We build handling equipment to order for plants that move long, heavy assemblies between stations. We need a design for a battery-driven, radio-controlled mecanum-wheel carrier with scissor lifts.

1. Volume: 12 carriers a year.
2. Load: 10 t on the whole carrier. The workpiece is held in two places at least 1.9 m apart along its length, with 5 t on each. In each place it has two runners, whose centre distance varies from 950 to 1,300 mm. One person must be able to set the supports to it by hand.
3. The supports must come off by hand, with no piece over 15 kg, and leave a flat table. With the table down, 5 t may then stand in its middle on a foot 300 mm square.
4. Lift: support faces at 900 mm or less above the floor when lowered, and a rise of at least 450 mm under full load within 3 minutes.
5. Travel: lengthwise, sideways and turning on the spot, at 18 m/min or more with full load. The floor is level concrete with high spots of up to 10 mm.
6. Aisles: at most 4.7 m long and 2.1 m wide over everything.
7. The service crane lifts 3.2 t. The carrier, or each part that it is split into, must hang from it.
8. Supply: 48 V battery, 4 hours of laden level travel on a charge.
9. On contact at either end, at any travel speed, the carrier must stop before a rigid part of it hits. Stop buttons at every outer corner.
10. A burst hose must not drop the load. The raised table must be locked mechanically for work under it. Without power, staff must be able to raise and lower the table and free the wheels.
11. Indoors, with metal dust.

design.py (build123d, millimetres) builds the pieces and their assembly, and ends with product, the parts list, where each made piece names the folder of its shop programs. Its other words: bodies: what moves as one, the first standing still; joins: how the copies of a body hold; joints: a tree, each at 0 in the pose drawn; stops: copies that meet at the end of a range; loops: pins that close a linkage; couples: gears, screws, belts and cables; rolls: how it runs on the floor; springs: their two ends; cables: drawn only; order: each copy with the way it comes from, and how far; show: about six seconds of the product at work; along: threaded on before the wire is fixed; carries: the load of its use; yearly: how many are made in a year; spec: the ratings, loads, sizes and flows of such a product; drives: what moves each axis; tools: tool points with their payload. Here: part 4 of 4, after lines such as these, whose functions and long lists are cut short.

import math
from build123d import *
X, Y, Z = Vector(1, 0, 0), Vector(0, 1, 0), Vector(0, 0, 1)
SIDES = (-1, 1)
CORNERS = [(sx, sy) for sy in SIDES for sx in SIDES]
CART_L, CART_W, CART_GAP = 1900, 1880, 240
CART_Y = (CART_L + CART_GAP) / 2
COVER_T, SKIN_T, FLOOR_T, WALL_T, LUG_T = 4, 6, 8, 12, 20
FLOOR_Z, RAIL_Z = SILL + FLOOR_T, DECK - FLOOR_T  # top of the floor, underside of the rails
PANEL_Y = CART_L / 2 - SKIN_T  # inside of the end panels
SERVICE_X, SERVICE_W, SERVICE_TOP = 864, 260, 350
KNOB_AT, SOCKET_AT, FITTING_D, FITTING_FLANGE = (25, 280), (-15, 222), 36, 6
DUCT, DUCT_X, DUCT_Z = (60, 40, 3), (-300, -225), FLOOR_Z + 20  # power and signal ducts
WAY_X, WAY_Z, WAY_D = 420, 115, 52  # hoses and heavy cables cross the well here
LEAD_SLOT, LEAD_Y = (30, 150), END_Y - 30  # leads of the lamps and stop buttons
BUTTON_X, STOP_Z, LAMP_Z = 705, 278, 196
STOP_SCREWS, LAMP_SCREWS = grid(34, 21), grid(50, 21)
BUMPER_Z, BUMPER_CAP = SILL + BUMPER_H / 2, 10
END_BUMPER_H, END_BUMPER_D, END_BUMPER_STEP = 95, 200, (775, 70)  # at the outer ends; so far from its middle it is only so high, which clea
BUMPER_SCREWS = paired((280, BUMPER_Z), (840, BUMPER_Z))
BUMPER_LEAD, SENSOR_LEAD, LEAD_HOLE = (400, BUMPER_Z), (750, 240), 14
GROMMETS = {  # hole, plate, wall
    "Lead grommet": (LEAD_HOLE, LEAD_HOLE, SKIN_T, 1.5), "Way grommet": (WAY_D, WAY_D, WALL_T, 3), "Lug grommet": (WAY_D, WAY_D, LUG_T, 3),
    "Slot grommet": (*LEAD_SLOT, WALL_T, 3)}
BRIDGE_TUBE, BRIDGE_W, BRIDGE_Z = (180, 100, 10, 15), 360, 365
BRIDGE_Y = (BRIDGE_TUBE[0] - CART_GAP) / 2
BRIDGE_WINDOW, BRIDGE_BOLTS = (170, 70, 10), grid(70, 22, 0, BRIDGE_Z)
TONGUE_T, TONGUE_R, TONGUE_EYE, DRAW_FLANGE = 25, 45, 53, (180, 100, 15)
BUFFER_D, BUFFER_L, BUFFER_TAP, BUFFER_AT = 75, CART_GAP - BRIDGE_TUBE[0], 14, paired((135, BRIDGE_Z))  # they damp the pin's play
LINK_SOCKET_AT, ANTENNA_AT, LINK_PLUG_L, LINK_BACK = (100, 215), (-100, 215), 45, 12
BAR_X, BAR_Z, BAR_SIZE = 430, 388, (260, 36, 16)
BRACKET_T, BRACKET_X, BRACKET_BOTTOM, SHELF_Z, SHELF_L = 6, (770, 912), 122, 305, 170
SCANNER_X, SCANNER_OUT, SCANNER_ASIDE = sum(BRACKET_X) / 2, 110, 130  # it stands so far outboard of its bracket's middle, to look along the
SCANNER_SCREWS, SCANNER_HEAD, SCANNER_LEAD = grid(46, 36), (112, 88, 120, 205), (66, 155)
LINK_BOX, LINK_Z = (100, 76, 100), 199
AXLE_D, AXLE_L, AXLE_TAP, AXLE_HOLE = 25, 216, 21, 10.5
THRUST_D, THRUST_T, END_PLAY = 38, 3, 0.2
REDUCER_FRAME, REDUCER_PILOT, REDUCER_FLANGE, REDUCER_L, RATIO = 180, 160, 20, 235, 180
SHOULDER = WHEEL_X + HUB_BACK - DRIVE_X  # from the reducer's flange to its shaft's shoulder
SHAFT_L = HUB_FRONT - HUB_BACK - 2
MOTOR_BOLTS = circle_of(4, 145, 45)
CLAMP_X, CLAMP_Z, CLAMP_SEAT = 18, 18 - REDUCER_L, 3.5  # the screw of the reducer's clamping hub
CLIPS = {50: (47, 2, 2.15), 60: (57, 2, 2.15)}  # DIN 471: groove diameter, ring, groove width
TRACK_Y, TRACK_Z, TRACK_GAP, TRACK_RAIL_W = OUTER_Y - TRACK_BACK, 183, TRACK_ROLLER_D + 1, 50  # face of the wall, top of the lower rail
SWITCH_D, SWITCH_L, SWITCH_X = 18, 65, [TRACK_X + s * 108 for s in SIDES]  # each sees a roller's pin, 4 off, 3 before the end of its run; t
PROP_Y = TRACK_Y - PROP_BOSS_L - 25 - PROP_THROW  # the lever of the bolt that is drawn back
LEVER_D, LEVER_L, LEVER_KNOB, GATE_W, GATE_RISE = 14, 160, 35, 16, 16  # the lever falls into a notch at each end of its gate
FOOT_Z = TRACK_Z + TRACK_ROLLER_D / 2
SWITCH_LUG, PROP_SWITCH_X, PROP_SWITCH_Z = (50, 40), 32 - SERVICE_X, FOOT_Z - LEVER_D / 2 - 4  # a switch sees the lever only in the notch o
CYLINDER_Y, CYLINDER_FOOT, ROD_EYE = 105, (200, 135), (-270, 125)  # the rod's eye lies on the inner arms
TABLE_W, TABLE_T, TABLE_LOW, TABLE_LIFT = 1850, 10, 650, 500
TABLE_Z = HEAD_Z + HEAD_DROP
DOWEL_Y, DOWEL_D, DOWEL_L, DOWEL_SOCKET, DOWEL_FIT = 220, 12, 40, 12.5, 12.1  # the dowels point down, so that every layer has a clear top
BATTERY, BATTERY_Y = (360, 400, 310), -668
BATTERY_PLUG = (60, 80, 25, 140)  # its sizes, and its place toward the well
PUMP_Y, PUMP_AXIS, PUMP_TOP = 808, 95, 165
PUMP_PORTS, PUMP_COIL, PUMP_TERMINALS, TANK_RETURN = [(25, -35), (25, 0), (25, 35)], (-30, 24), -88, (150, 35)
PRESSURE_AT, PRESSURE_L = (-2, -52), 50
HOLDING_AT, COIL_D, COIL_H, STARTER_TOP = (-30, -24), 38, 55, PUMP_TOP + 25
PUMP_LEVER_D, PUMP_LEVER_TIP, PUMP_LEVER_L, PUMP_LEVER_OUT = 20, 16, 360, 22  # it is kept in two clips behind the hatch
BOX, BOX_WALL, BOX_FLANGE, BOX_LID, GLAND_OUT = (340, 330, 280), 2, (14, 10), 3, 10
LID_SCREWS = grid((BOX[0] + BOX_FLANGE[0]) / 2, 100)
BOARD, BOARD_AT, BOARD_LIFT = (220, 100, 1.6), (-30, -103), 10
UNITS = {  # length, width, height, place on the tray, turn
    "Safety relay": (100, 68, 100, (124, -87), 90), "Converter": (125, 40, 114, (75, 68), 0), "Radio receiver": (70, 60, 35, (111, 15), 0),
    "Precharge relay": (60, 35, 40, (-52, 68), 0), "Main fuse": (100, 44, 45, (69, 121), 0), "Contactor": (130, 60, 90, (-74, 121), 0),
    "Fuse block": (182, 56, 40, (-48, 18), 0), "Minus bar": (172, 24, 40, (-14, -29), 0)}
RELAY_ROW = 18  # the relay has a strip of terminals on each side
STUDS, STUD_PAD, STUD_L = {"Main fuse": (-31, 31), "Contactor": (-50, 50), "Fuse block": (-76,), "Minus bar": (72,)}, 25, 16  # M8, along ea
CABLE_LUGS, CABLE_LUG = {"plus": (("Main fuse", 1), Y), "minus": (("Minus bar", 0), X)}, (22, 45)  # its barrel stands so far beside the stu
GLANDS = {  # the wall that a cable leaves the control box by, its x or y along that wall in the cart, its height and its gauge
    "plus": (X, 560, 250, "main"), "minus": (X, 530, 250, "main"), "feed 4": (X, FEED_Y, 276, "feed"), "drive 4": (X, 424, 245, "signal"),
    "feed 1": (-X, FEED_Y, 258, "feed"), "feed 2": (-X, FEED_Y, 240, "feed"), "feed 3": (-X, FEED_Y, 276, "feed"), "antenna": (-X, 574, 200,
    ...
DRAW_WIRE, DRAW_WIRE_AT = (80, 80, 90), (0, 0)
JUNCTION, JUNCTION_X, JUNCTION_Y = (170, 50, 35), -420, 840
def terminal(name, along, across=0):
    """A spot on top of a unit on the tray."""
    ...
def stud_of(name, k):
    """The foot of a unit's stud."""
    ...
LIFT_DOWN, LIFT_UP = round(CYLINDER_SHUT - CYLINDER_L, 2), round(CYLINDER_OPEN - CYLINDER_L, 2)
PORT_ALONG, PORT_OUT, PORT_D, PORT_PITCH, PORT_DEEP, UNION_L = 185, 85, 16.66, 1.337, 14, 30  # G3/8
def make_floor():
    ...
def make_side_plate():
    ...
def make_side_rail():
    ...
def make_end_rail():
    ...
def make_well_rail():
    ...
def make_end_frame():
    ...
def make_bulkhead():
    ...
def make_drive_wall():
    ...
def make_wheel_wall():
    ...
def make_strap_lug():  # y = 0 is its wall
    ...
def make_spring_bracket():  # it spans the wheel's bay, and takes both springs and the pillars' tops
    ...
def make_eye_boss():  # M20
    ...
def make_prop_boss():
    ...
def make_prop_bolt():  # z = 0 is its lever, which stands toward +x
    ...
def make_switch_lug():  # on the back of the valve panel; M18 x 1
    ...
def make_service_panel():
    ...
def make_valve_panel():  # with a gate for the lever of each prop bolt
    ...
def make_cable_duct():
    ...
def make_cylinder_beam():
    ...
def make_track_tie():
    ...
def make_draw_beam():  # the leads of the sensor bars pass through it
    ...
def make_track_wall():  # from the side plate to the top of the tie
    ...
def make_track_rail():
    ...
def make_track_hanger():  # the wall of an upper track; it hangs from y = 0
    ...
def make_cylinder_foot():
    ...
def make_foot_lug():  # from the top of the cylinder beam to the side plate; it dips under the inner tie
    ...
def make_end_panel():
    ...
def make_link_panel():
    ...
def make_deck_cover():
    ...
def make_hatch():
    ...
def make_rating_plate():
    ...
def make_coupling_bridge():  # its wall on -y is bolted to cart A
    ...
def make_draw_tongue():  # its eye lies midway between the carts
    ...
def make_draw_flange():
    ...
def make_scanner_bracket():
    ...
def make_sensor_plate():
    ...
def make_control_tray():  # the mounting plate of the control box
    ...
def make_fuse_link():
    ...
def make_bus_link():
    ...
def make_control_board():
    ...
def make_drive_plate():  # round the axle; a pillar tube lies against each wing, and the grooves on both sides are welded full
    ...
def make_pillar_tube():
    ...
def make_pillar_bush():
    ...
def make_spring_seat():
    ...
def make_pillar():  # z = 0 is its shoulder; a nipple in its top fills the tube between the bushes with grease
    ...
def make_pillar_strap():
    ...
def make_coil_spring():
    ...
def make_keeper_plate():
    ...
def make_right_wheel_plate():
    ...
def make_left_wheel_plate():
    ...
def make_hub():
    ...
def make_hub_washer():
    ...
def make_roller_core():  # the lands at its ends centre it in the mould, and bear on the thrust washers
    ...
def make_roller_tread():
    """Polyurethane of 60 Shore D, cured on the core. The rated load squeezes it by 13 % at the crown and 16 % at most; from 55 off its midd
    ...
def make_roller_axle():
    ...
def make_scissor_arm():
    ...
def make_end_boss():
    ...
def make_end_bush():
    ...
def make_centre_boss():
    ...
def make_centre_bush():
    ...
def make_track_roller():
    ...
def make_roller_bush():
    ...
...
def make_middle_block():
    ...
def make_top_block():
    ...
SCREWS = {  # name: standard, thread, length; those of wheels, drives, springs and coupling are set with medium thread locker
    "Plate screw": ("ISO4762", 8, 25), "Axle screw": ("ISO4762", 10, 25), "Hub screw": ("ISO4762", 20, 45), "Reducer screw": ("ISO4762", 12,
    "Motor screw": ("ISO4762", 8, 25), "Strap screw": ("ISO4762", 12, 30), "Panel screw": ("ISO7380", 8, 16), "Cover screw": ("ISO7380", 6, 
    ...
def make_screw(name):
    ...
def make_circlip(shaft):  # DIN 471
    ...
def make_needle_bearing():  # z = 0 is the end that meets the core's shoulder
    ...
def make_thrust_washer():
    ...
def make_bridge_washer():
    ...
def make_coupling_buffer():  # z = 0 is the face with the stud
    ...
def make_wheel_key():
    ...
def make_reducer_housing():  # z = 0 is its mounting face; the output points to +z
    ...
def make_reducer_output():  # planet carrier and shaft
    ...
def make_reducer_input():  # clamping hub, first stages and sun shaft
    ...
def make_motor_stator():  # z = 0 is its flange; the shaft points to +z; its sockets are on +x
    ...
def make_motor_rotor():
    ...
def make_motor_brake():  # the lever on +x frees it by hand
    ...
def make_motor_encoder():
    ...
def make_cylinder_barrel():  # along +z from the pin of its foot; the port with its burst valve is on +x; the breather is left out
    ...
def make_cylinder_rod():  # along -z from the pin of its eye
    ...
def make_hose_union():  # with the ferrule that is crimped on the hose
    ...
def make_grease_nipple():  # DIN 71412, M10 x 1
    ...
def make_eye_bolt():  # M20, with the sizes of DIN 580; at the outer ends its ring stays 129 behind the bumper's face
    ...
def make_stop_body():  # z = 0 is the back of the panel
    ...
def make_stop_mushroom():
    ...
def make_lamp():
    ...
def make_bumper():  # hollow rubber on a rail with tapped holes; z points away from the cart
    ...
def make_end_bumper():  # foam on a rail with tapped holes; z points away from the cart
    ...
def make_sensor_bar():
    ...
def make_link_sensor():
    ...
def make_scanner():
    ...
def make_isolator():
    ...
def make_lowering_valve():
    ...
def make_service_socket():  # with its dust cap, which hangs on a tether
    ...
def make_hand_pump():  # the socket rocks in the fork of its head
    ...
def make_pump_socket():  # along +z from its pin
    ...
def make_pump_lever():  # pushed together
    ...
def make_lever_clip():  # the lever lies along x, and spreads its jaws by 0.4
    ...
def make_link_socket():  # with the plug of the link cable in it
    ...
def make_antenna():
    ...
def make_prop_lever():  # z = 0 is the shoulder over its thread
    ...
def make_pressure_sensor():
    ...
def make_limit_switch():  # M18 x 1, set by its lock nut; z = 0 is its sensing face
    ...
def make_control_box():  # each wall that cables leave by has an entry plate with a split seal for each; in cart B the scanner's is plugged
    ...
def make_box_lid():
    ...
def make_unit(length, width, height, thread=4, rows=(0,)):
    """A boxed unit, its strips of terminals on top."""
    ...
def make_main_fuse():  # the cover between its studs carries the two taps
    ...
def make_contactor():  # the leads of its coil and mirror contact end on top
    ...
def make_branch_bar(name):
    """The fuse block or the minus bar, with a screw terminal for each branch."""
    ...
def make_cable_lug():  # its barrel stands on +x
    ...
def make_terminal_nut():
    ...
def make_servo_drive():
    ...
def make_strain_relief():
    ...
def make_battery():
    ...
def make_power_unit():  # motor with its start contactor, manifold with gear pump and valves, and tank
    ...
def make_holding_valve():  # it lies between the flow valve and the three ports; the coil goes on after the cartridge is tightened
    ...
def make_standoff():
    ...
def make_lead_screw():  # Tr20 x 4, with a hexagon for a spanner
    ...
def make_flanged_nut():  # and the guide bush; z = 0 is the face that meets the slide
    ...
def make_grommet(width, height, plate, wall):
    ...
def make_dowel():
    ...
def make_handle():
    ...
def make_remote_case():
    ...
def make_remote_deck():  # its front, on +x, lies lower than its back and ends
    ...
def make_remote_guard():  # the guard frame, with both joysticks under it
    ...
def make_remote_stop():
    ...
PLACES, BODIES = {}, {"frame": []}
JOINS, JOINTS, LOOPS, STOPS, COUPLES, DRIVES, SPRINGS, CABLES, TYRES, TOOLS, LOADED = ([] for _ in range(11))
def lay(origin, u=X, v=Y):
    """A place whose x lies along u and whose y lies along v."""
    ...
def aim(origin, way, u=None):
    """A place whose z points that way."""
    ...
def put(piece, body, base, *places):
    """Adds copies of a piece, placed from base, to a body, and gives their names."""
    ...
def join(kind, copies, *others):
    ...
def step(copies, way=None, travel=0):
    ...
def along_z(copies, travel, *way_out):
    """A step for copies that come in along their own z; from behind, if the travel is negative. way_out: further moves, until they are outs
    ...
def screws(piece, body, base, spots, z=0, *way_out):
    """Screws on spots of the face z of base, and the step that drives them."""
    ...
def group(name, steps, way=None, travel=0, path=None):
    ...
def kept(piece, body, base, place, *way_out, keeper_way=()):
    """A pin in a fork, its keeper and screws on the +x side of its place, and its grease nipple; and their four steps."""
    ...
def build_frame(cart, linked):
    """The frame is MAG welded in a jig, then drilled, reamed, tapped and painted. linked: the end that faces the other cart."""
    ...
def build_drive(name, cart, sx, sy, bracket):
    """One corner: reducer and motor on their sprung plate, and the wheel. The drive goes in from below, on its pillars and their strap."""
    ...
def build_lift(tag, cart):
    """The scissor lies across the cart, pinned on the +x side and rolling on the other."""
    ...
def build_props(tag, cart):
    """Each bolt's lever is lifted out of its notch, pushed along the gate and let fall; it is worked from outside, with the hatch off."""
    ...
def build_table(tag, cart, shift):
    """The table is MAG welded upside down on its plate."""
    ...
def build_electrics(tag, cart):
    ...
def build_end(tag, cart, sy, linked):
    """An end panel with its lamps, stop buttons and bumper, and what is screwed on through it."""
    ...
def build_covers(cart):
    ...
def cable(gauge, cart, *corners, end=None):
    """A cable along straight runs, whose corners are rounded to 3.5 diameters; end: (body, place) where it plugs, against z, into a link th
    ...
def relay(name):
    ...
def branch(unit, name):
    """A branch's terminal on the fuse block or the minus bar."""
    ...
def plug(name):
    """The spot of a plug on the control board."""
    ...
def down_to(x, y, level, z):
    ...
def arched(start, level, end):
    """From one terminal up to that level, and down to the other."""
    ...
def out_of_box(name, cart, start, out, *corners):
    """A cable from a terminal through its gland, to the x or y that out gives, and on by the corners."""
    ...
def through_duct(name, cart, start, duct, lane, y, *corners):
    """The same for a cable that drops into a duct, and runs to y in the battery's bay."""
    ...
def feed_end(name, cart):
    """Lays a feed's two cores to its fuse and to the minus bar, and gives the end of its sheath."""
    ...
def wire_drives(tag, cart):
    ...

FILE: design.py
def wire_supply(cart):
    """The plus lead passes the isolator, the minus lead runs straight through; both lie low in the way holes, under the hoses and the charging lead."""
    plug_w, _, plug_h, plug_y = BATTERY_PLUG
    lugs = {name: tuple(stud_of(*on) + way * CABLE_LUG[0] + Z * CABLE_LUG[1]) for name, (on, way) in CABLE_LUGS.items()}
    back, y, z = SERVICE_X - 50, BATTERY_Y + plug_y, FLOOR_Z + BATTERY[2] + plug_h / 2
    plus, minus, low, (knob_y, knob_z), (socket_y, socket_z) = WAY_X + 9.5, WAY_X - 9.5, WAY_Z - 7, KNOB_AT, SOCKET_AT
    cable("main", cart, (plug_w / 2, y - 24, z), *down_to(plus, y - 24, z, low), (plus, -70, low), (620, -70, low), (690, knob_y - 9, knob_z), (back, knob_y - 9, knob_z))
    out_of_box("plus", cart, lugs["plus"], 250, (250, GLANDS["plus"][1], low), (plus, GLANDS["plus"][1], low), (plus, 70, low),
               (620, 70, low), (690, knob_y + 9, knob_z), (back, knob_y + 9, knob_z))
    out_of_box("minus", cart, lugs["minus"], 250, (250, GLANDS["minus"][1], low), (minus, GLANDS["minus"][1], low),
               *down_to(minus, y, low, z), (plug_w / 2, y, z))
    cable("charge", cart, (plug_w / 2, y + 24, z), *down_to(WAY_X + 7, y + 24, z, WAY_Z + 10), (WAY_X + 7, -130, WAY_Z + 10), (700, -130, WAY_Z + 10),
          (740, socket_y, socket_z), (back, socket_y, socket_z))
    cap = SERVICE_X + SKIN_T + 24
    cable("tether", cart, (cap, socket_y + 19, socket_z - 5), (cap, 70, socket_z - 26), (cap, 70, knob_z + 24), (SERVICE_X + SKIN_T, 50, knob_z + 24))
    out_of_box("pump", cart, feed_end("pump", cart), PUMP_Y - 22)
    through_duct("battery", cart, plug("battery"), 1, -8, -420, 428, *down_to(0, y, 428, z + plug_h / 2))
    for gauge, start, level, end in (
            ("signal", terminal("Main fuse", 0, -12), 218, terminal("Converter", -6)), ("signal", branch("Minus bar", "tap"), 218, terminal("Converter", -43)),
            ("signal", terminal("Main fuse", 0, 12), 150, terminal("Precharge relay", 18)), ("signal", branch("Fuse block", "tap"), 150, terminal("Precharge relay", 0)),
            ("trunk", terminal("Converter", -28), 228, plug("supply")), ("trunk", relay("safety"), 213, plug("safety")), ("trunk", relay("motion"), 226, plug("motion")),
            ("signal", terminal("Radio receiver", -22), 170, plug("radio")), ("signal", terminal("Radio receiver", 22), 210, relay("radio")),
            ("signal", terminal("Precharge relay", -18), 290, relay("precharge")), ("signal", terminal("Contactor", 14), 298, relay("contactor"))):
        cable(gauge, cart, *arched(start, level, end))


def wire_lift(tag, cart, push):
    """Hoses of both cylinders, the manual valve and the hand pump; the coils of both valves and of the pump's contactor, the switches and the draw-wire."""
    def hose(port, level, lane, *corners, end=None):
        x, y = port[0], PUMP_Y + port[1]
        cable("hose", cart, *down_to(x, y, top, level), (lane, y, level), *down_to(lane, 490, level, z), *corners, end=end)

    top, z, low, back = FLOOR_Z + PUMP_TOP + 25, WAY_Z + 10, WAY_Z - 10, 50 - SERVICE_X
    valve, pump = Vector(0, -KNOB_AT[0], KNOB_AT[1]), Vector(0, -SOCKET_AT[0], SOCKET_AT[1])
    between = (pump - valve).normalized() * FITTING_D / 2
    for n, s in enumerate(SIDES):
        lane, barrel = WAY_X + s * 7, cart * aim((CYLINDER_FOOT[0], s * CYLINDER_Y, CYLINDER_FOOT[1]), push, Y.cross(push))
        hose(PUMP_PORTS[n], 360 + 16 * n, lane, *down_to(lane, s * CYLINDER_Y, z, 330), end=(f"barrel {tag}{n + 1}", barrel * Pos(PORT_OUT + UNION_L, 0, PORT_ALONG) * Rot(0, 90, 0)))
        lane, y = s * 7 - WAY_X, valve.Y - s * 9
        hose((PUMP_PORTS[2], TANK_RETURN)[n], 394 + 16 * n, lane, (lane, 200, z), (lane, y, z + 15), (-630, y, z + 15), (-730, y, valve.Z), (back, y, valve.Z))
        cable("hose", cart, *[tuple(at + X * (back - 14 - 22 * n)) for at in (valve + between, pump - between)])
        name, lane, y = f"limit {n + 1}", s * 7 - WAY_X, SWITCH_L + 22 - TRACK_Y
        out_of_box(name, cart, plug(name), -258 - 7 * n, (-258 - 7 * n, GLANDS[name][1], low + 6 * n), (lane, 440 - 12 * n, low), (lane, -40, low),
                   (lane, y + 12 * n, z + 5 * n), *down_to(SWITCH_X[n], y, z + 5 * n, FOOT_Z), (SWITCH_X[n], SWITCH_L - TRACK_Y, FOOT_Z))
        name, lane, drop, level = f"prop {n + 1}", -s * 14 - WAY_X, -279 - 7 * n, WAY_Z - 3
        out_of_box(name, cart, relay(name), drop, (drop, GLANDS[name][1], z), (lane, GLANDS[name][1], level), (lane, 180, level), (lane, s * PROP_Y, z),
                   *down_to(PROP_SWITCH_X, s * PROP_Y, z, PROP_SWITCH_Z - SWITCH_L))
    coil_top, level = FLOOR_Z + PUMP_TOP + COIL_H, GLANDS["valve"][2]
    out_of_box("valve", cart, plug("valve"), PUMP_Y - 10, *down_to(PUMP_COIL[0], PUMP_Y + PUMP_COIL[1], level, coil_top))
    out_of_box("holding", cart, relay("holding"), PUMP_Y + HOLDING_AT[1], (HOLDING_AT[0], PUMP_Y + HOLDING_AT[1], coil_top))
    out_of_box("starter", cart, plug("pump"), PUMP_Y, (GLANDS["starter"][1], PUMP_Y, FLOOR_Z + STARTER_TOP))
    out_of_box("height", cart, plug("height"), -272, (-272, GLANDS["height"][1], low + 12), (-WAY_X, GLANDS["height"][1], low - 6), (-WAY_X, 0, low - 6), (-385, 0, low - 6),
               (-350, 0, z), (-120, 0, z), (DRAW_WIRE_AT[0] - DRAW_WIRE[0] / 2, 0, 120))
    start = FLOOR_Z + DRAW_WIRE[2]
    cable("wire", cart, *down_to(*DRAW_WIRE_AT, start, start + 20), end=(f"table {tag}", cart * aim((*DRAW_WIRE_AT, TABLE_Z - TABLE_T), -Z)))


def wire_end(cart, sy, linked):
    """The trunk and the safety cable to an end's junction box, and from there a lead to each button, lamp, bumper and sensor, and to cart B's scanner; cart A's has its own from the relay."""
    def lead(level, *corners, gauge="signal", along=LEAD_Y):
        sockets.append(JUNCTION_X - 55 + 10 * len(sockets))
        corners = down_to(sockets[-1], JUNCTION_Y, top, level) + [(sockets[-1], along, level)] * bool(along) + list(corners)
        cable(gauge, cart, *[(x, sy * y, z) for x, y, z in corners])

    top, sockets, n = FLOOR_Z + JUNCTION[2], [], (sy + 3) // 2
    for name, start, lane, x in ((f"end {n}", plug(f"end {n}"), 12, JUNCTION_X - 70), (f"safety {n}", relay(f"safety {n}"), -17, JUNCTION_X + 70)):
        if sy < 0:
            through_duct(name, cart, start, 1, lane, -420, 410 - lane // 2, *down_to(x, -JUNCTION_Y, 410 - lane // 2, top))
        else:
            out_of_box(name, cart, start, 775, (x, 775, GLANDS[name][2]), *down_to(x, JUNCTION_Y, GLANDS[name][2], top))
    hood = -sy * BUMPER_LEAD[0]
    lead(150, (hood, LEAD_Y, BUMPER_Z), (hood, CART_L / 2, BUMPER_Z))
    for s in SIDES:
        lead(STOP_Z + 4 * s, (s * (BUTTON_X - 22), LEAD_Y, STOP_Z + 4 * s))
        lead(LAMP_Z + 4 * s, (s * 620, LEAD_Y, LAMP_Z + 4 * s), (s * 650, PANEL_Y - 24, LAMP_Z), (s * (BUTTON_X - 27), PANEL_Y - 24, LAMP_Z))
    if sy > 0:
        sensor = PRESSURE_AT[0], PUMP_Y + PRESSURE_AT[1]
        lead(328, *down_to(*sensor, 328, FLOOR_Z + PUMP_TOP + PRESSURE_L), along=None)
    if not linked:
        return
    (x, z), out, back = SENSOR_LEAD, CART_L / 2 + 40, PANEL_Y - LINK_BACK
    shelf, head, head_x = CART_L / 2 + SCANNER_OUT, SHELF_Z + SCANNER_LEAD[1], SCANNER_X + SCANNER_ASIDE - SCANNER_LEAD[0]
    if sy < 0:
        lead(z - 3, (-x, LEAD_Y, z - 3), *down_to(-x, shelf, z - 3, head), (-head_x, shelf, head))
    lead(z - 3, *[(-sy * u, v, w) for u, v, w in ((x, LEAD_Y, z - 3), (x, out, z - 3), (x, out, LINK_Z - 8), (SCANNER_X - LINK_BOX[0] / 2, out, LINK_Z - 8))])
    (socket_x, socket_z), (antenna_x, antenna_z) = LINK_SOCKET_AT, ANTENNA_AT
    lane = DUCT_X[1] + 20
    out_of_box("antenna", cart, terminal("Radio receiver", -5), lane, (lane, GLANDS["antenna"][1], DUCT_Z), (lane, sy * (back - 20), DUCT_Z),
               (-sy * antenna_x, sy * (back - 20), antenna_z), (-sy * antenna_x, sy * back, antenna_z))
    if sy > 0:
        out_of_box("scanner", cart, relay("scanner"), 790, (460, 790, GLANDS["scanner"][2]), (460, LEAD_Y, z), (x, LEAD_Y, z), *down_to(x, shelf, z, head),
                   (head_x, shelf, head))
        for s in reversed(SIDES):
            level = 300 + 4 * s
            lead(level, (s * BAR_X, LEAD_Y, level), *down_to(s * BAR_X, LEAD_Y - 40, level, BAR_Z), (s * BAR_X, CART_L / 2, BAR_Z))
    lead(socket_z, (-260, back - 38, socket_z), (-sy * socket_x, back - 38, socket_z), (-sy * socket_x, back, socket_z), gauge="link", along=None)


def build_cart(tag, side):
    cart = Pos(0, side * CART_Y, 0)
    steps, brackets = build_frame(cart, -side)
    for n, (sx, sy) in enumerate(CORNERS, 1):
        steps += build_drive(f"{tag}{n}", cart, sx, sy, brackets[sx, sy])
    steps += build_electrics(tag, cart) + build_props(tag, cart)
    lift, shift = build_lift(tag, cart)
    for sy in SIDES:
        steps += build_end(tag, cart, sy, sy != side)
        wire_end(cart, sy, sy != side)
    wire_supply(cart)
    wire_drives(tag, cart)
    return steps + lift + build_covers(cart) + build_table(tag, cart, shift)


def build_coupling():
    """The steps of the bridge on cart A, of the tongue and the buffers on cart B, and of what joins the two."""
    half, wall, flange_t = BRIDGE_TUBE[0] / 2, BRIDGE_TUBE[2], DRAW_FLANGE[2]
    near, far, on_b = lay((0, BRIDGE_Y - half + wall, 0), -X, Z), lay((0, BRIDGE_Y + half - wall, 0), X, Z), lay((0, CART_GAP / 2, 0), X, Z)
    first = [step(put("Coupling bridge", "frame", Pos(0, BRIDGE_Y, BRIDGE_Z)), Y, 50)]
    flange, tongue = put("Draw flange", "frame", on_b, Pos(0, BRIDGE_Z, flange_t / 2)), put("Draw tongue", "frame", Pos(0, 0, BRIDGE_Z))
    join("weld", tongue, flange)
    second = group("drawbar", [step(flange), step(tongue, -Y, 20)], -Y, 50)
    for steps, face, bolt, travel in ((first, near, "Bridge bolt", 2 * half), (second, on_b * Pos(0, 0, flange_t), "Draw bolt", 40)):
        steps += [along_z(put("Bridge washer", "frame", face, *[Pos(*at) for at in BRIDGE_BOLTS]), travel),
                  along_z(put(bolt, "frame", face, *[Pos(*at, 2.5) for at in BRIDGE_BOLTS]), travel + 30)]
    second.append(along_z(put("Coupling buffer", "frame", on_b, *[Pos(*at) for at in BUFFER_AT]), 30))
    last = kept("Fork pin", "frame", Location(), aim((0, 0, BRIDGE_Z + BRIDGE_TUBE[1] / 2), -Z))
    last += [screws("Buffer bolt", "frame", far, [at], 0, X * math.copysign(80, at[0])) for at in BUFFER_AT]
    (x, z), end = LINK_SOCKET_AT, CART_GAP / 2 - LINK_PLUG_L
    cable("link", Location(), (-x, -end, z), (-x, 0, z), (0, 0, z - 50), (x, 0, z), (x, end, z))
    return first, second, last


CART_A, CART_B = build_cart("A", -1), build_cart("B", 1)
BRIDGE, DRAWBAR, COUPLING = build_coupling()
ORDER = CART_A + BRIDGE + group("cart B", CART_B + DRAWBAR, Y, 300) + COUPLING

YELLOW, BLUE, BLACK, GREY, NYLON = "#f5c018 paint", "#14234f paint", "#1d1e22 paint", "#9c9ca2 paint", "#e6dcc0 plastic"
S235, S355 = "mild steel S235", "structural steel S355"
MADE = [  # material, finish, pieces
    (S355, YELLOW, ["Floor", "End frame", "Bulkhead", "Drive wall", "Wheel wall", "Strap lug", "Spring bracket", "Switch lug", "Eye boss", "Cylinder beam",
                    "Cylinder foot", "Foot lug", "Track tie", "Track wall", "Prop boss", "Side plate", "Side rail", "Draw beam", "Coupling bridge",
                    "Draw tongue", "Draw flange"]),
    ("wear steel 450 HB", YELLOW, ["Track rail"]), ("wear steel 450 HB", BLACK, ["Upper rail"]),
    (S235, YELLOW, ["End rail", "Well rail", "Service panel", "Valve panel", "Cable duct", "End panel", "Link panel"]),
    (S235, BLACK, ["Deck cover", "Hatch", "Scanner bracket", "Sensor plate"]),
    (S355, BLACK, ["Drive plate", "Pillar tube", "Spring seat", "Pillar strap", "Track hanger", "Table lug", "Bed plate", "Table beam", "Table girder", "Table rib", "Recess rib",
                   "Centre rib"]),
    (S355, BLUE, ["Scissor arm", "End boss", "Centre boss", "Inner tie", "Outer tie", "Thrust tube", "Rod lug"]),
    (S355, GREY, ["Table plate"]), (S355, "#d9d9dc paint", ["Edge tube"]),
    (S355, "nickel", ["Left wheel plate", "Right wheel plate"]),
    (S235, "blackened steel", ["Hub washer", "Keeper plate", "Rod bracket"]), (S235, "zinc steel", ["Control tray"]),
    ("steel C45", "blackened steel", ["Hub", "Track roller", "Roller core"]),
    ("alloy steel 42CrMo4", "blackened steel", ["End pin", "Fork pin", "Prop bolt"]), ("alloy steel 42CrMo4", BLUE, ["Centre pin"]),
    ("hardened shaft steel", "steel", ["Roller axle", "Guide rod", "Pillar"]), ("copper", "tin", ["Fuse link", "Bus link"]),
    ("phosphor bronze", "bronze", ["Pillar bush", "End bush", "Centre bush", "Roller bush"]),
    ("stainless steel 304", "stainless steel", ["Rating plate"]), ("spring steel", "blackened steel", ["Coil spring"]),
    ("rubber", "#3a2a26 rubber", ["Roller tread"]), ("PA6", NYLON, ["Slide", "Middle block", "Top block"]), ("FR4", "green plastic", ["Control board"])]


def tapped(diameter, pitch, spots, z0, z1):
    return [{"male": False, "d": diameter, "pitch": pitch, "from": [x, y, z0], "to": [x, y, z1]} for x, y in spots]


def stud(diameter, pitch, z0, z1):
    return [{"male": True, "d": diameter, "pitch": pitch, "from": [0, 0, z0], "to": [0, 0, z1]}]


def studs_of(unit):
    return [thread | {"male": True} for thread in tapped(8, 1.25, [(x, 0) for x in STUDS[unit]], STUD_PAD, STUD_PAD + STUD_L)]


def bought(name, material, finish, grams, threads=None, **more):
    return {"bought": name, "material": material, "finish": finish, "grams": grams, **({"threads": threads} if threads else {}), **more}


REDUCER = "planetary reducer, frame 180, 180:1, 1100 N m rated and 2200 at its peak, with taper roller output bearings for 25 kN and lip seal"
MOTOR = "brushless servo motor 48 V 1 kW 3000 rpm, flange 130, with 24 V spring brake, hand release and 1024-line encoder"
CYLINDER = "single-acting hydraulic cylinder 100/60 x 153, 250 bar, with bushed eyes, breather and G3/8 burst valve"
POWER_UNIT = "hydraulic power unit 48 V 1.5 kW, 2 L/min at 200 bar, with 24 V start contactor, filter, relief and check valves, a proportional flow valve for up and down, and a cavity for a holding valve"
HAND_PUMP = "hydraulic hand pump, 8 cm3 a stroke, 200 bar, with check and relief valves and a lever socket that its seals' friction holds"
REMOTE = "radio remote control with two hold-to-run joysticks, reset key and stop button"
ENCLOSURE = "steel enclosure 340 x 330 x 280, IP65, with a gasketed lid, sealed floor bosses and cable entry plates"
STOP = "emergency stop button, mushroom 40, two NC contacts, on a flange with brass inserts"
LEAD_SCREW = "lead screw Tr20 x 4 with hexagon drive and flanged bronze nut"
PIECES = {name: {"folder": name.lower().replace(" ", "_"), "material": material, "finish": finish} for material, finish, names in MADE for name in names}
PIECES["Upper rail"]["folder"] = PIECES["Track rail"]["folder"]
PIECES |= {name: {"bought": f"{standard} M{thread}x{length}", "finish": "blackened steel" if name == "Hub screw" else "zinc steel"} for name, (standard, thread, length) in SCREWS.items()}
PIECES |= {f"Circlip {d}": bought(f"circlip DIN 471 {d} x {CLIPS[d][1]}", "spring steel", "blackened steel", d // 4, flexible=True) for d in CLIPS}
PIECES |= {name: bought(f"rubber grommet {w} x {h} for a plate of {t}", "rubber", "black rubber", (w + h) // 5) for name, (w, h, t, _) in GROMMETS.items()}
PIECES |= {
    "Standoff": {"bought": f"STANDOFF M3x{BOARD_LIFT}"},
    "Bridge washer": {"bought": "ISO7089 M12", "finish": "zinc steel"},
    "Dowel": bought(f"half-length knurled pin {DOWEL_D} x {DOWEL_L}", "steel", "zinc steel", 35),
    "Coupling buffer": bought(f"rubber-metal mount {BUFFER_D} x {BUFFER_L}, M12 stud and nut, 55 Shore A", "rubber", "black rubber", 480,
                              stud(12, 1.75, 0, -SKIN_T - WALL_T) + tapped(12, 1.75, [(0, 0)], BUFFER_L, BUFFER_L - BUFFER_TAP)),
    "Strain relief": bought("strain relief bar with four split inserts", "PA6", "black plastic", 100),
    "Needle bearing": bought("full complement drawn cup needle bearing HN 2520 with sealing ring G 25 x 32 x 4, greased for life", "steel", "steel", 42),
    "Thrust washer": bought(f"self-lubricating bronze thrust washer {AXLE_D} x {THRUST_D} x {THRUST_T}", "bronze", "bronze", 16),
    "Wheel key": bought("parallel key DIN 6885 A 18 x 11 x 80", "steel", "steel", 118),
    "Reducer housing": bought(REDUCER, "steel", BLACK, 22000, tapped(8, 1.25, MOTOR_BOLTS, -REDUCER_L, 18 - REDUCER_L)),
    "Reducer output": bought(REDUCER, "steel", "steel", 12000, tapped(20, 2.5, [(0, 0)], SHOULDER + SHAFT_L, SHOULDER + SHAFT_L - 42)),
    "Reducer input": bought(REDUCER, "steel", "steel", 3500, [{"male": False, "d": 6, "pitch": 1, "from": [CLAMP_X, 1, CLAMP_Z], "to": [CLAMP_X, 14, CLAMP_Z]}]),
    "Motor stator": bought(MOTOR, "aluminium", BLACK, 6000),
    "Motor rotor": bought(MOTOR, "steel", "steel", 2400),
    "Motor brake": bought(MOTOR, "steel", BLACK, 1700),
    "Motor encoder": bought(MOTOR, "aluminium", "#b02a22 paint", 300),
    "Cylinder barrel": bought(CYLINDER, "steel", BLACK, 23000,
                              [{"male": False, "d": PORT_D, "pitch": PORT_PITCH, "from": [PORT_OUT, 0, PORT_ALONG], "to": [PORT_OUT - PORT_DEEP, 0, PORT_ALONG]}]),
    "Hose union": bought("swivel hose union G3/8, 250 bar, with its seal", "steel", "brass", 70, stud(PORT_D, PORT_PITCH, 0, 2 - PORT_DEEP)),
    "Cylinder rod": bought(CYLINDER, "steel", "chrome", 13500),
    "Grease nipple": bought("grease nipple DIN 71412 M10 x 1", "steel", "zinc steel", 6, stud(10, 1, 0, -5.5)),
    "Eye bolt": bought("eye bolt M20, grade 8, 2 t in any direction", "steel", "#c8281e paint", 450, stud(20, 2.5, 0, -30)),
    "Stop body": bought(STOP, "PA6", "#f5c018 plastic", 110, tapped(4, 0.7, STOP_SCREWS, 0, -8)),
    "Stop mushroom": bought(STOP, "PA6", "#d0231c plastic", 20),
    "Lamp": bought("LED signal lamp, amber, 24 V 3 W, with brass inserts", "PC", "#ffb020 plastic", 120, tapped(4, 0.7, LAMP_SCREWS, 0, -8)),
    "Bumper": bought("safety contact edge 50 x 55, 24 V, normally closed, on its rail", "rubber", "#38383a rubber", 3200, tapped(6, 1, [(x, 0) for x, _ in BUMPER_SCREWS], 0, 14)),
    "End bumper": bought(f"foam safety bumper {CART_W} x {END_BUMPER_H} x {END_BUMPER_D}, 24 V, normally closed, switching within 20 and yielding 120, on its rail", "rubber",
                         "#38383a rubber", 6500, tapped(6, 1, [(x, 0) for x, _ in BUMPER_SCREWS], 0, 14)),
    "Sensor bar": bought("optical code reader 24 V 2 W, CAN, with its own light, reading at 150 to 250", "aluminium", BLACK, 260),
    "Code strip": bought("position code strip for the reader, on its carrier", "aluminium", BLACK, 260),
    "Link socket": bought("flanged socket with keyed plug, twelve poles, 24 V, IP67", "PA6", "black plastic", 120),
    "Antenna": bought("flanged stub antenna 2.4 GHz with coaxial lead", "ABS", "black plastic", 90),
    "Link sensor": bought("laser distance sensor 24 V 3 W, CAN", "aluminium", BLACK, 700),
    "Scanner": bought("safety laser scanner 24 V 7 W, with two tested outputs and inputs that select its field", "aluminium", BLACK, 1400),
    "Isolator": bought("battery isolator switch 48 V 300 A", "PA6", "black plastic", 300),
    "Lowering valve": bought("manual lowering valve G1/4, 250 bar", "steel", "blackened steel", 450),
    "Hand pump": bought(HAND_PUMP, "steel", "blackened steel", 800),
    "Pump socket": bought(HAND_PUMP, "steel", "blackened steel", 150),
    "Pump lever": bought(f"telescopic hand pump lever, {PUMP_LEVER_L} to 600 long, with a tip of {PUMP_LEVER_TIP}", "steel", "blackened steel", 650),
    "Lever clip": bought(f"spring steel tool clip {PUMP_LEVER_D}", "spring steel", "zinc steel", 7, flexible=True),
    "Holding valve": bought("solenoid poppet valve M20 x 1.5, 250 bar, normally closed, with free flow toward the load, coil 24 V 18 W", "steel", BLACK, 400, stud(20, 1.5, 0, -25)),
    "Prop switch": bought("inductive safety switch M18 x 1, 24 V, range 8 mm, with two tested outputs", "brass", "nickel", 60, stud(SWITCH_D, 1, 0, -LUG_T)),
    "Pressure sensor": bought("pressure sensor 250 bar, M12 x 1.5, 24 V, CAN", "stainless steel", "stainless steel", 80, stud(12, 1.5, 0, -12)),
    "Prop lever": bought(f"lever handle {LEVER_D} x {LEVER_L}, M12, with ball knob {LEVER_KNOB}", "steel", "blackened steel", 260, stud(12, 1.75, 0, -18)),
    "Control box": bought(ENCLOSURE, "steel", GREY, 8500, tapped(5, 0.8, LID_SCREWS, BOX[2], BOX[2] - BOX_FLANGE[1])),
    "Box lid": bought(ENCLOSURE, "steel", GREY, 2000),
    "Service socket": bought("charging socket 48 V 40 A, two poles and pilot", "PA6", "black plastic", 120),
    "Limit switch": bought("inductive limit switch M18 x 1, 24 V, flush, range 8 mm", "brass", "nickel", 60, stud(SWITCH_D, 1, 0, -LUG_T)),
    "Servo drive": bought("servo drive 48 V 30 A, 75 A peak, IP65 with sealed plugs, cooled through its base, CANopen, with brake output, and inputs for safe torque off, safe direction and safely limited speed", "aluminium", BLACK, 1300),
    "Battery": bought("LiFePO4 battery pack 48 V 150 Ah, 300 A, with handles, management, protection, thermistors, and fuses on its output and charging port", "steel", "#3b4a5a paint", 68000),
    "Power unit": bought(POWER_UNIT, "steel", BLACK, 22500, tapped(12, 1.5, [PRESSURE_AT], PUMP_TOP, PUMP_TOP - 15) + tapped(20, 1.5, [HOLDING_AT], PUMP_TOP, PUMP_TOP - 30)),
    "Junction box": bought("distribution block 24 V, IP67, with a strip of thirteen keyed sockets", "PA6", "grey plastic", 250),
    "Safety relay": bought("programmable safety relay 24 V, with 20 safe inputs, 14 short-circuit-proof safe outputs, a CAN port and a safe link to its fellow", "PA6", "#f5c018 plastic", 450),
    "Converter": bought("DC-DC converter 48 V to 24 V 240 W, current limited", "aluminium", "aluminium", 650),
    "Radio receiver": bought("safety radio receiver 24 V, CAN, with safe outputs for stop, reset and the lift stick, and an antenna socket", "ABS", "grey plastic", 200),
    "Contactor": bought("DC contactor 48 V 300 A, one pole on M8 studs, with mirror contact, coil 24 V 6 W with suppressor", "PA6", "black plastic", 900, studs_of("Contactor")),
    "Precharge relay": bought("precharge module 48 V: relay with mirror contact and coil 24 V, and a PTC resistor of 22 ohm", "PA6", "grey plastic", 120),
    "Fuse block": bought("fuse block 58 V, 300 A bar on an M8 stud, five MIDI fuses of 63 A and a tap, with screw terminals for 16 mm2", "PA6", "black plastic", 450, studs_of("Fuse block")),
    "Minus bar": bought("insulated bus bar 300 A, with an M8 stud and six screw terminals for 16 mm2", "PA6", "black plastic", 280, studs_of("Minus bar")),
    "Cable lug": bought("angled tubular cable lug 70 mm2, M8, tinned", "copper", "tin", 50),
    "Terminal nut": {"bought": "ISO4032 M8", "finish": "zinc steel"},
    "Main fuse": bought("fuse holder 80 V on M8 studs, with a main fuse of 300 A and two tap fuses of 10 A", "PA6", "black plastic", 220, studs_of("Main fuse")),
    "Draw-wire encoder": bought("draw-wire encoder 1250 mm, 24 V, CAN", "aluminium", BLACK, 600),
    "Lead screw": bought(LEAD_SCREW, "steel", "blackened steel", 1150),
    "Lead nut": bought(LEAD_SCREW, "bronze", "bronze", 320),
    "Guide bush": bought("flanged bronze bush 20 x 32 x 50", "bronze", "bronze", 320),
    "Handle": bought("stainless bow handle 110", "stainless steel", "stainless steel", 90),
    "Remote case": bought(REMOTE, "PA6", "black plastic", 1100),
    "Remote deck": bought(REMOTE, "PA6", "#f2d03a plastic", 500),
    "Remote guard": bought(REMOTE, "PA6", "black plastic", 450),
    "Remote stop": bought(REMOTE, "PA6", "#d0231c plastic", 20)}


def copies(piece, shape):
    return [place * shape for place in PLACES[piece]]


if __name__ == "__main__":
    assembly = Compound(children=[
        *copies("Floor", make_floor()),  # Floor
        *copies("Cylinder beam", make_cylinder_beam()),  # Cylinder beam
        *copies("Cylinder foot", make_cylinder_foot()),  # Cylinder foot
        *copies("Foot lug", make_foot_lug()),  # Foot lug
        *copies("Track tie", make_track_tie()),  # Track tie
        *copies("Track wall", make_track_wall()),  # Track wall
        *copies("Prop boss", make_prop_boss()),  # Prop boss
        *copies("Track rail", make_track_rail()),  # Track rail
        *copies("Cable duct", make_cable_duct()),  # Cable duct
        *copies("Service panel", make_service_panel()),  # Service panel
        *copies("Valve panel", make_valve_panel()),  # Valve panel
        *copies("Bulkhead", make_bulkhead()),  # Bulkhead
        *copies("Drive wall", make_drive_wall()),  # Drive wall
        *copies("Wheel wall", make_wheel_wall()),  # Wheel wall
        *copies("Strap lug", make_strap_lug()),  # Strap lug
        *copies("End frame", make_end_frame()),  # End frame

        *copies("Spring bracket", make_spring_bracket()),  # Spring bracket
        *copies("Switch lug", make_switch_lug()),  # Switch lug
        *copies("Draw beam", make_draw_beam()),  # Draw beam
        *copies("Eye boss", make_eye_boss()),  # Eye boss
        *copies("Well rail", make_well_rail()),  # Well rail
        *copies("End rail", make_end_rail()),  # End rail
        *copies("Side rail", make_side_rail()),  # Side rail
        *copies("Side plate", make_side_plate()),  # Side plate
        *copies("Way grommet", make_grommet(*GROMMETS["Way grommet"])),  # Way grommet
        *copies("Lug grommet", make_grommet(*GROMMETS["Lug grommet"])),  # Lug grommet
        *copies("Slot grommet", make_grommet(*GROMMETS["Slot grommet"])),  # Slot grommet
        *copies("Drive plate", make_drive_plate()),  # Drive plate
        *copies("Pillar tube", make_pillar_tube()),  # Pillar tube
        *copies("Pillar bush", make_pillar_bush()),  # Pillar bush
        *copies("Spring seat", make_spring_seat()),  # Spring seat
        *copies("Reducer housing", make_reducer_housing()),  # Reducer housing
        *copies("Reducer output", make_reducer_output()),  # Reducer output
        *copies("Reducer input", make_reducer_input()),  # Reducer input
        *copies("Motor stator", make_motor_stator()),  # Motor stator
        *copies("Motor rotor", make_motor_rotor()),  # Motor rotor
        *copies("Motor brake", make_motor_brake()),  # Motor brake
        *copies("Motor encoder", make_motor_encoder()),  # Motor encoder
        *copies("Wheel key", make_wheel_key()),  # Wheel key
        *copies("Coil spring", make_coil_spring()),  # Coil spring
        *copies("Pillar strap", make_pillar_strap()),  # Pillar strap
        *copies("Reducer screw", make_screw("Reducer screw")),  # Reducer screw
        *copies("Motor screw", make_screw("Motor screw")),  # Motor screw
        *copies("Clamp screw", make_screw("Clamp screw")),  # Clamp screw
        *copies("Pillar", make_pillar()),  # Pillar
        *copies("Keeper plate", make_keeper_plate()),  # Keeper plate
        *copies("Keeper screw", make_screw("Keeper screw")),  # Keeper screw
        *copies("Grease nipple", make_grease_nipple()),  # Grease nipple
        *copies("Strap screw", make_screw("Strap screw")),  # Strap screw
        *copies("Hub", make_hub()),  # Hub
        *copies("Left wheel plate", make_left_wheel_plate()),  # Left wheel plate
        *copies("Plate screw", make_screw("Plate screw")),  # Plate screw
        *copies("Roller core", make_roller_core()),  # Roller core
        *copies("Roller tread", make_roller_tread()),  # Roller tread
        *copies("Needle bearing", make_needle_bearing()),  # Needle bearing
        *copies("Roller axle", make_roller_axle()),  # Roller axle
        *copies("Thrust washer", make_thrust_washer()),  # Thrust washer
        *copies("Axle screw", make_screw("Axle screw")),  # Axle screw
        *copies("Hub washer", make_hub_washer()),  # Hub washer
        *copies("Hub screw", make_screw("Hub screw")),  # Hub screw
        *copies("Right wheel plate", make_right_wheel_plate()),  # Right wheel plate
        *copies("Battery", make_battery()),  # Battery
        *copies("Floor screw", make_screw("Floor screw")),  # Floor screw
        *copies("Control tray", make_control_tray()),  # Control tray
        *copies("Standoff", make_standoff()),  # Standoff
        *copies("Control board", make_control_board()),  # Control board
        *copies("Board screw", make_screw("Board screw")),  # Board screw
        *copies("Safety relay", make_unit(*UNITS["Safety relay"][:3], rows=(-RELAY_ROW, RELAY_ROW))),  # Safety relay
        *copies("Converter", make_unit(*UNITS["Converter"][:3])),  # Converter
        *copies("Radio receiver", make_unit(*UNITS["Radio receiver"][:3])),  # Radio receiver
        *copies("Precharge relay", make_unit(*UNITS["Precharge relay"][:3])),  # Precharge relay
        *copies("Contactor", make_contactor()),  # Contactor
        *copies("Main fuse", make_main_fuse()),  # Main fuse
        *copies("Fuse block", make_branch_bar("Fuse block")),  # Fuse block
        *copies("Minus bar", make_branch_bar("Minus bar")),  # Minus bar
        *copies("Fuse link", make_fuse_link()),  # Fuse link
        *copies("Bus link", make_bus_link()),  # Bus link
        *copies("Cable lug", make_cable_lug()),  # Cable lug
        *copies("Terminal nut", make_terminal_nut()),  # Terminal nut
        *copies("Unit screw", make_screw("Unit screw")),  # Unit screw
        *copies("Control box", make_control_box()),  # Control box
        *copies("Tray screw", make_screw("Tray screw")),  # Tray screw
        *copies("Box lid", make_box_lid()),  # Box lid
        *copies("Lid screw", make_screw("Lid screw")),  # Lid screw
        *copies("Mounting screw", make_screw("Mounting screw")),  # Mounting screw
        *copies("Power unit", make_power_unit()),  # Power unit
        *copies("Pressure sensor", make_pressure_sensor()),  # Pressure sensor
        *copies("Holding valve", make_holding_valve()),  # Holding valve
        *copies("Strain relief", make_strain_relief()),  # Strain relief
        *copies("Servo drive", make_servo_drive()),  # Servo drive
        *copies("Draw-wire encoder", make_unit(*DRAW_WIRE, 6)),  # Draw-wire encoder
        *copies("Junction box", make_unit(*JUNCTION, 6)),  # Junction box
        *copies("Limit switch", make_limit_switch()),  # Limit switch
        *copies("Isolator", make_isolator()),  # Isolator
        *copies("Service socket", make_service_socket()),  # Service socket
        *copies("Fitting screw", make_screw("Fitting screw")),  # Fitting screw
        *copies("Lowering valve", make_lowering_valve()),  # Lowering valve
        *copies("Hand pump", make_hand_pump()),  # Hand pump
        *copies("Pump socket", make_pump_socket()),  # Pump socket
        *copies("Pump lever", make_pump_lever()),  # Pump lever
        *copies("Lever clip", make_lever_clip()),  # Lever clip
        *copies("Prop switch", make_limit_switch()),  # Prop switch
        *copies("Prop bolt", make_prop_bolt()),  # Prop bolt
        *copies("Prop lever", make_prop_lever()),  # Prop lever
        *copies("Scissor arm", make_scissor_arm()),  # Scissor arm
        *copies("End boss", make_end_boss()),  # End boss
        *copies("Centre boss", make_centre_boss()),  # Centre boss
        *copies("End bush", make_end_bush()),  # End bush
        *copies("Centre bush", make_centre_bush()),  # Centre bush
        *copies("Inner tie", make_inner_tie()),  # Inner tie
        *copies("Thrust tube", make_thrust_tube()),  # Thrust tube
        *copies("Rod lug", make_rod_lug()),  # Rod lug
        *copies("Outer tie", make_outer_tie()),  # Outer tie
        *copies("Centre pin", make_centre_pin()),  # Centre pin
        *copies("Circlip 60", make_circlip(60)),  # Circlip 60
        *copies("Track roller", make_track_roller()),  # Track roller
        *copies("Roller bush", make_roller_bush()),  # Roller bush
        *copies("End pin", make_end_pin()),  # End pin
        *copies("Circlip 50", make_circlip(50)),  # Circlip 50
        *copies("Fork pin", make_fork_pin()),  # Fork pin
        *copies("Cylinder barrel", make_cylinder_barrel()),  # Cylinder barrel
        *copies("Cylinder rod", make_cylinder_rod()),  # Cylinder rod
        *copies("Hose union", make_hose_union()),  # Hose union
        *copies("End panel", make_end_panel()),  # End panel
        *copies("Stop body", make_stop_body()),  # Stop body
        *copies("Stop mushroom", make_stop_mushroom()),  # Stop mushroom
        *copies("Lamp", make_lamp()),  # Lamp
        *copies("End bumper", make_end_bumper()),  # End bumper
        *copies("Bumper", make_bumper()),  # Bumper
        *copies("Bumper screw", make_screw("Bumper screw")),  # Bumper screw
        *copies("Rating plate", make_rating_plate()),  # Rating plate
        *copies("Rating screw", make_screw("Rating screw")),  # Rating screw
        *copies("Panel screw", make_screw("Panel screw")),  # Panel screw
        *copies("Eye bolt", make_eye_bolt()),  # Eye bolt
        *copies("Link panel", make_link_panel()),  # Link panel
        *copies("Lead grommet", make_grommet(*GROMMETS["Lead grommet"])),  # Lead grommet
        *copies("Sensor bar", make_sensor_bar()),  # Sensor bar
        *copies("Code strip", make_sensor_bar()),  # Code strip
        *copies("Link socket", make_link_socket()),  # Link socket
        *copies("Antenna", make_antenna()),  # Antenna
        *copies("Bar screw", make_screw("Bar screw")),  # Bar screw
        *copies("Scanner bracket", make_scanner_bracket()),  # Scanner bracket
        *copies("Shelf screw", make_screw("Shelf screw")),  # Shelf screw
        *copies("Link sensor", make_link_sensor()),  # Link sensor
        *copies("Sensor screw", make_screw("Sensor screw")),  # Sensor screw
        *copies("Scanner", make_scanner()),  # Scanner
        *copies("Deck cover", make_deck_cover()),  # Deck cover
        *copies("Cover screw", make_screw("Cover screw")),  # Cover screw
        *copies("Hatch", make_hatch()),  # Hatch
        *copies("Table plate", make_table_plate()),  # Table plate
        *copies("Edge tube", make_edge_tube()),  # Edge tube
        *copies("Table beam", make_table_beam()),  # Table beam
        *copies("Table girder", make_table_girder()),  # Table girder
        *copies("Centre rib", make_centre_rib()),  # Centre rib
        *copies("Table rib", make_table_rib()),  # Table rib
        *copies("Recess rib", make_recess_rib()),  # Recess rib
        *copies("Bed plate", make_bed_plate()),  # Bed plate
        *copies("Table lug", make_table_lug()),  # Table lug
        *copies("Track hanger", make_track_hanger()),  # Track hanger
        *copies("Upper rail", make_track_rail()),  # Upper rail
        *copies("Slide", make_slide()),  # Slide
        *copies("Guide bush", make_flanged_nut()),  # Guide bush
        *copies("Lead nut", make_flanged_nut()),  # Lead nut
        *copies("Guide rod", make_guide_rod()),  # Guide rod
        *copies("Lead screw", make_lead_screw()),  # Lead screw
        *copies("Rod bracket", make_rod_bracket()),  # Rod bracket
        *copies("Nut screw", make_screw("Nut screw")),  # Nut screw
        *copies("Bracket screw", make_screw("Bracket screw")),  # Bracket screw
        *copies("Dowel", make_dowel()),  # Dowel
        *copies("Middle block", make_middle_block()),  # Middle block
        *copies("Handle", make_handle()),  # Handle
        *copies("Handle screw", make_screw("Handle screw")),  # Handle screw
        *copies("Top block", make_top_block()),  # Top block
        *copies("Coupling bridge", make_coupling_bridge()),  # Coupling bridge
        *copies("Bridge washer", make_bridge_washer()),  # Bridge washer
        *copies("Bridge bolt", make_screw("Bridge bolt")),  # Bridge bolt
        *copies("Draw flange", make_draw_flange()),  # Draw flange
        *copies("Draw tongue", make_draw_tongue()),  # Draw tongue
        *copies("Draw bolt", make_screw("Draw bolt")),  # Draw bolt
        *copies("Coupling buffer", make_coupling_buffer()),  # Coupling buffer
        *copies("Sensor plate", make_sensor_plate()),  # Sensor plate
        *copies("Remote case", make_remote_case()),  # Remote case
        *copies("Remote deck", make_remote_deck()),  # Remote deck
        *copies("Remote guard", make_remote_guard()),  # Remote guard
        *copies("Remote stop", make_remote_stop()),  # Remote stop
        *copies("Buffer bolt", make_screw("Buffer bolt")),  # Buffer bolt
    ])

product = {
    "name": "Tandem mecanum carrier with scissor lifts",
    "yearly": 12,
    "pieces": PIECES,
    "bodies": BODIES,
    "joins": JOINS,
    "joints": JOINTS,
    "loops": LOOPS,
    "stops": STOPS,
    "couples": COUPLES,
    "springs": SPRINGS,
    "drives": DRIVES,
    "tools": TOOLS,
    # Each cart has its own supply. The battery's plus and minus are single cores; every other cable holds both its leads.
    # 48 V, 300 A on 70 mm2 from the battery: isolator, main fuse, and by copper links of 125 mm2 the contactor and the fuse block; the minus ends on the minus bar.
    # From these two, 2 x 10 mm2 behind 63 A to each servo drive (25 A, 63 A peak) and to the pump's start contactor (39 A).
    # With the converter's 5 A that is 144 A rated, and 296 A when all four drives peak while the pump runs.
    # One tap fuse feeds the precharge relay, which charges the drives through 22 ohm for a second before the contactor closes.
    # 24 V, 10 A from the converter, which lies between the other tap fuse and the minus bar. It feeds only the control board, where every branch has a fuse of 3 A or less:
    # each drive and its brake 2 A, the relay 2 A, its coils 3 A, each end's sensors 1 A, the other sensors 1 A, the lamps 1 A, the logic 1 A.
    # Wheel motor and its brake: its servo drive, by the orange cable; encoder: the same drive, by the green one.
    # Servo drives: CAN, 24 V, and from the relay safe torque off, leave to turn forward, to turn back and to pass creep speed, by a grey cable from the board.
    # The left-hand and the right-hand wheels have direction lines of their own, so the relay can bar travel along either axis. It tells the controller by CAN what it bars.
    # Stop buttons: junction box, trunk cable, board, safety relay; the relay drops the contactor, the drives' enable and the lift's coils, as it does when the controller's
    # watchdog pulses end. After any stop it closes only on the remote's reset key, and only if the contactor has dropped.
    # Bumpers: junction box, safety cable, an input of the relay for each. A pressed one stops both carts; after the reset, no wheel may turn toward it or pass 3 m/min.
    # Those of the outer ends yield 120: 20 to switch, and 89 to stop the laden carrier from 21 m/min on a dusty floor. The operator watches for what hangs above them.
    # Scanners: two inputs on the relay of their cart, by a cable of its own in cart A, and by junction box and safety cable in cart B.
    # The relay selects the long field at speed and the short one at creep speed. Either scanner stops both carts as a bumper does; after the reset, and until its field is clear,
    # travel toward its side stays barred, all other travel creeps, and the lift is free. While the reset key is held it is muted, at creep speed, to pass close by a stand.
    # The link cable carries CAN and the safe link between the two relays, from junction box to junction box: the carts stop together, also when it is pulled, and bar the same ways.
    # Radio receiver: its antenna on the link panel; it opens the relay on the remote's stop, and when it loses the remote.
    # The two link sensors give gap and yaw, and the sensor bars read the side offset off the other cart's code strips; 1 degree of yaw stops both.
    # Lamps, sensor bars, link sensors, pressure sensor: junction box, trunk cable; the board's low-side switch and its CAN port.
    # Holding valve: in series with the flow valve, on a safe output of the relay that is live only while the remote's lift stick is held down.
    # Flow valve and the pump's start contactor: from a second such output, live while that stick is off its middle, to low-side switches of the board, which reads them back.
    # If a table moves unbidden, or the two differ by 5, the controller ends its watchdog pulses. Draw-wire encoder and battery management: CAN.
    # Limit switches: inputs of the board; past one the table creeps on, by the draw-wire encoder, to the end of the cylinders' stroke.
    # Prop switches: inputs of the relay, which keeps both lifts dead unless every bolt is drawn. The lowering valve sets the table on its props, and the hand pump lifts it off.
    # Without power the hand pump raises the table off the deck covers, and the levers of the brakes free the wheels.
    "cables": CABLES,
    "rolls": {"along": [0, 1, 0], "wheels": TYRES},
    "carries": [{"on": LOADED, "newtons": 98100}],
    "order": ORDER,
    "show": [{"move": {"lift A": LIFT_DOWN, "lift B": LIFT_DOWN}, "seconds": 1.5},
             {"move": {"roll": -900}, "seconds": 1.5},
             {"move": {"lift A": LIFT_UP, "lift B": LIFT_UP}, "seconds": 1.5},
             {"move": {"roll": 0}, "seconds": 1.5}],
    "spec": {"grams": 5000000, "size": [2054, 4440, None], "volts": 48, "watts": 2800, "run_hours": 4}}
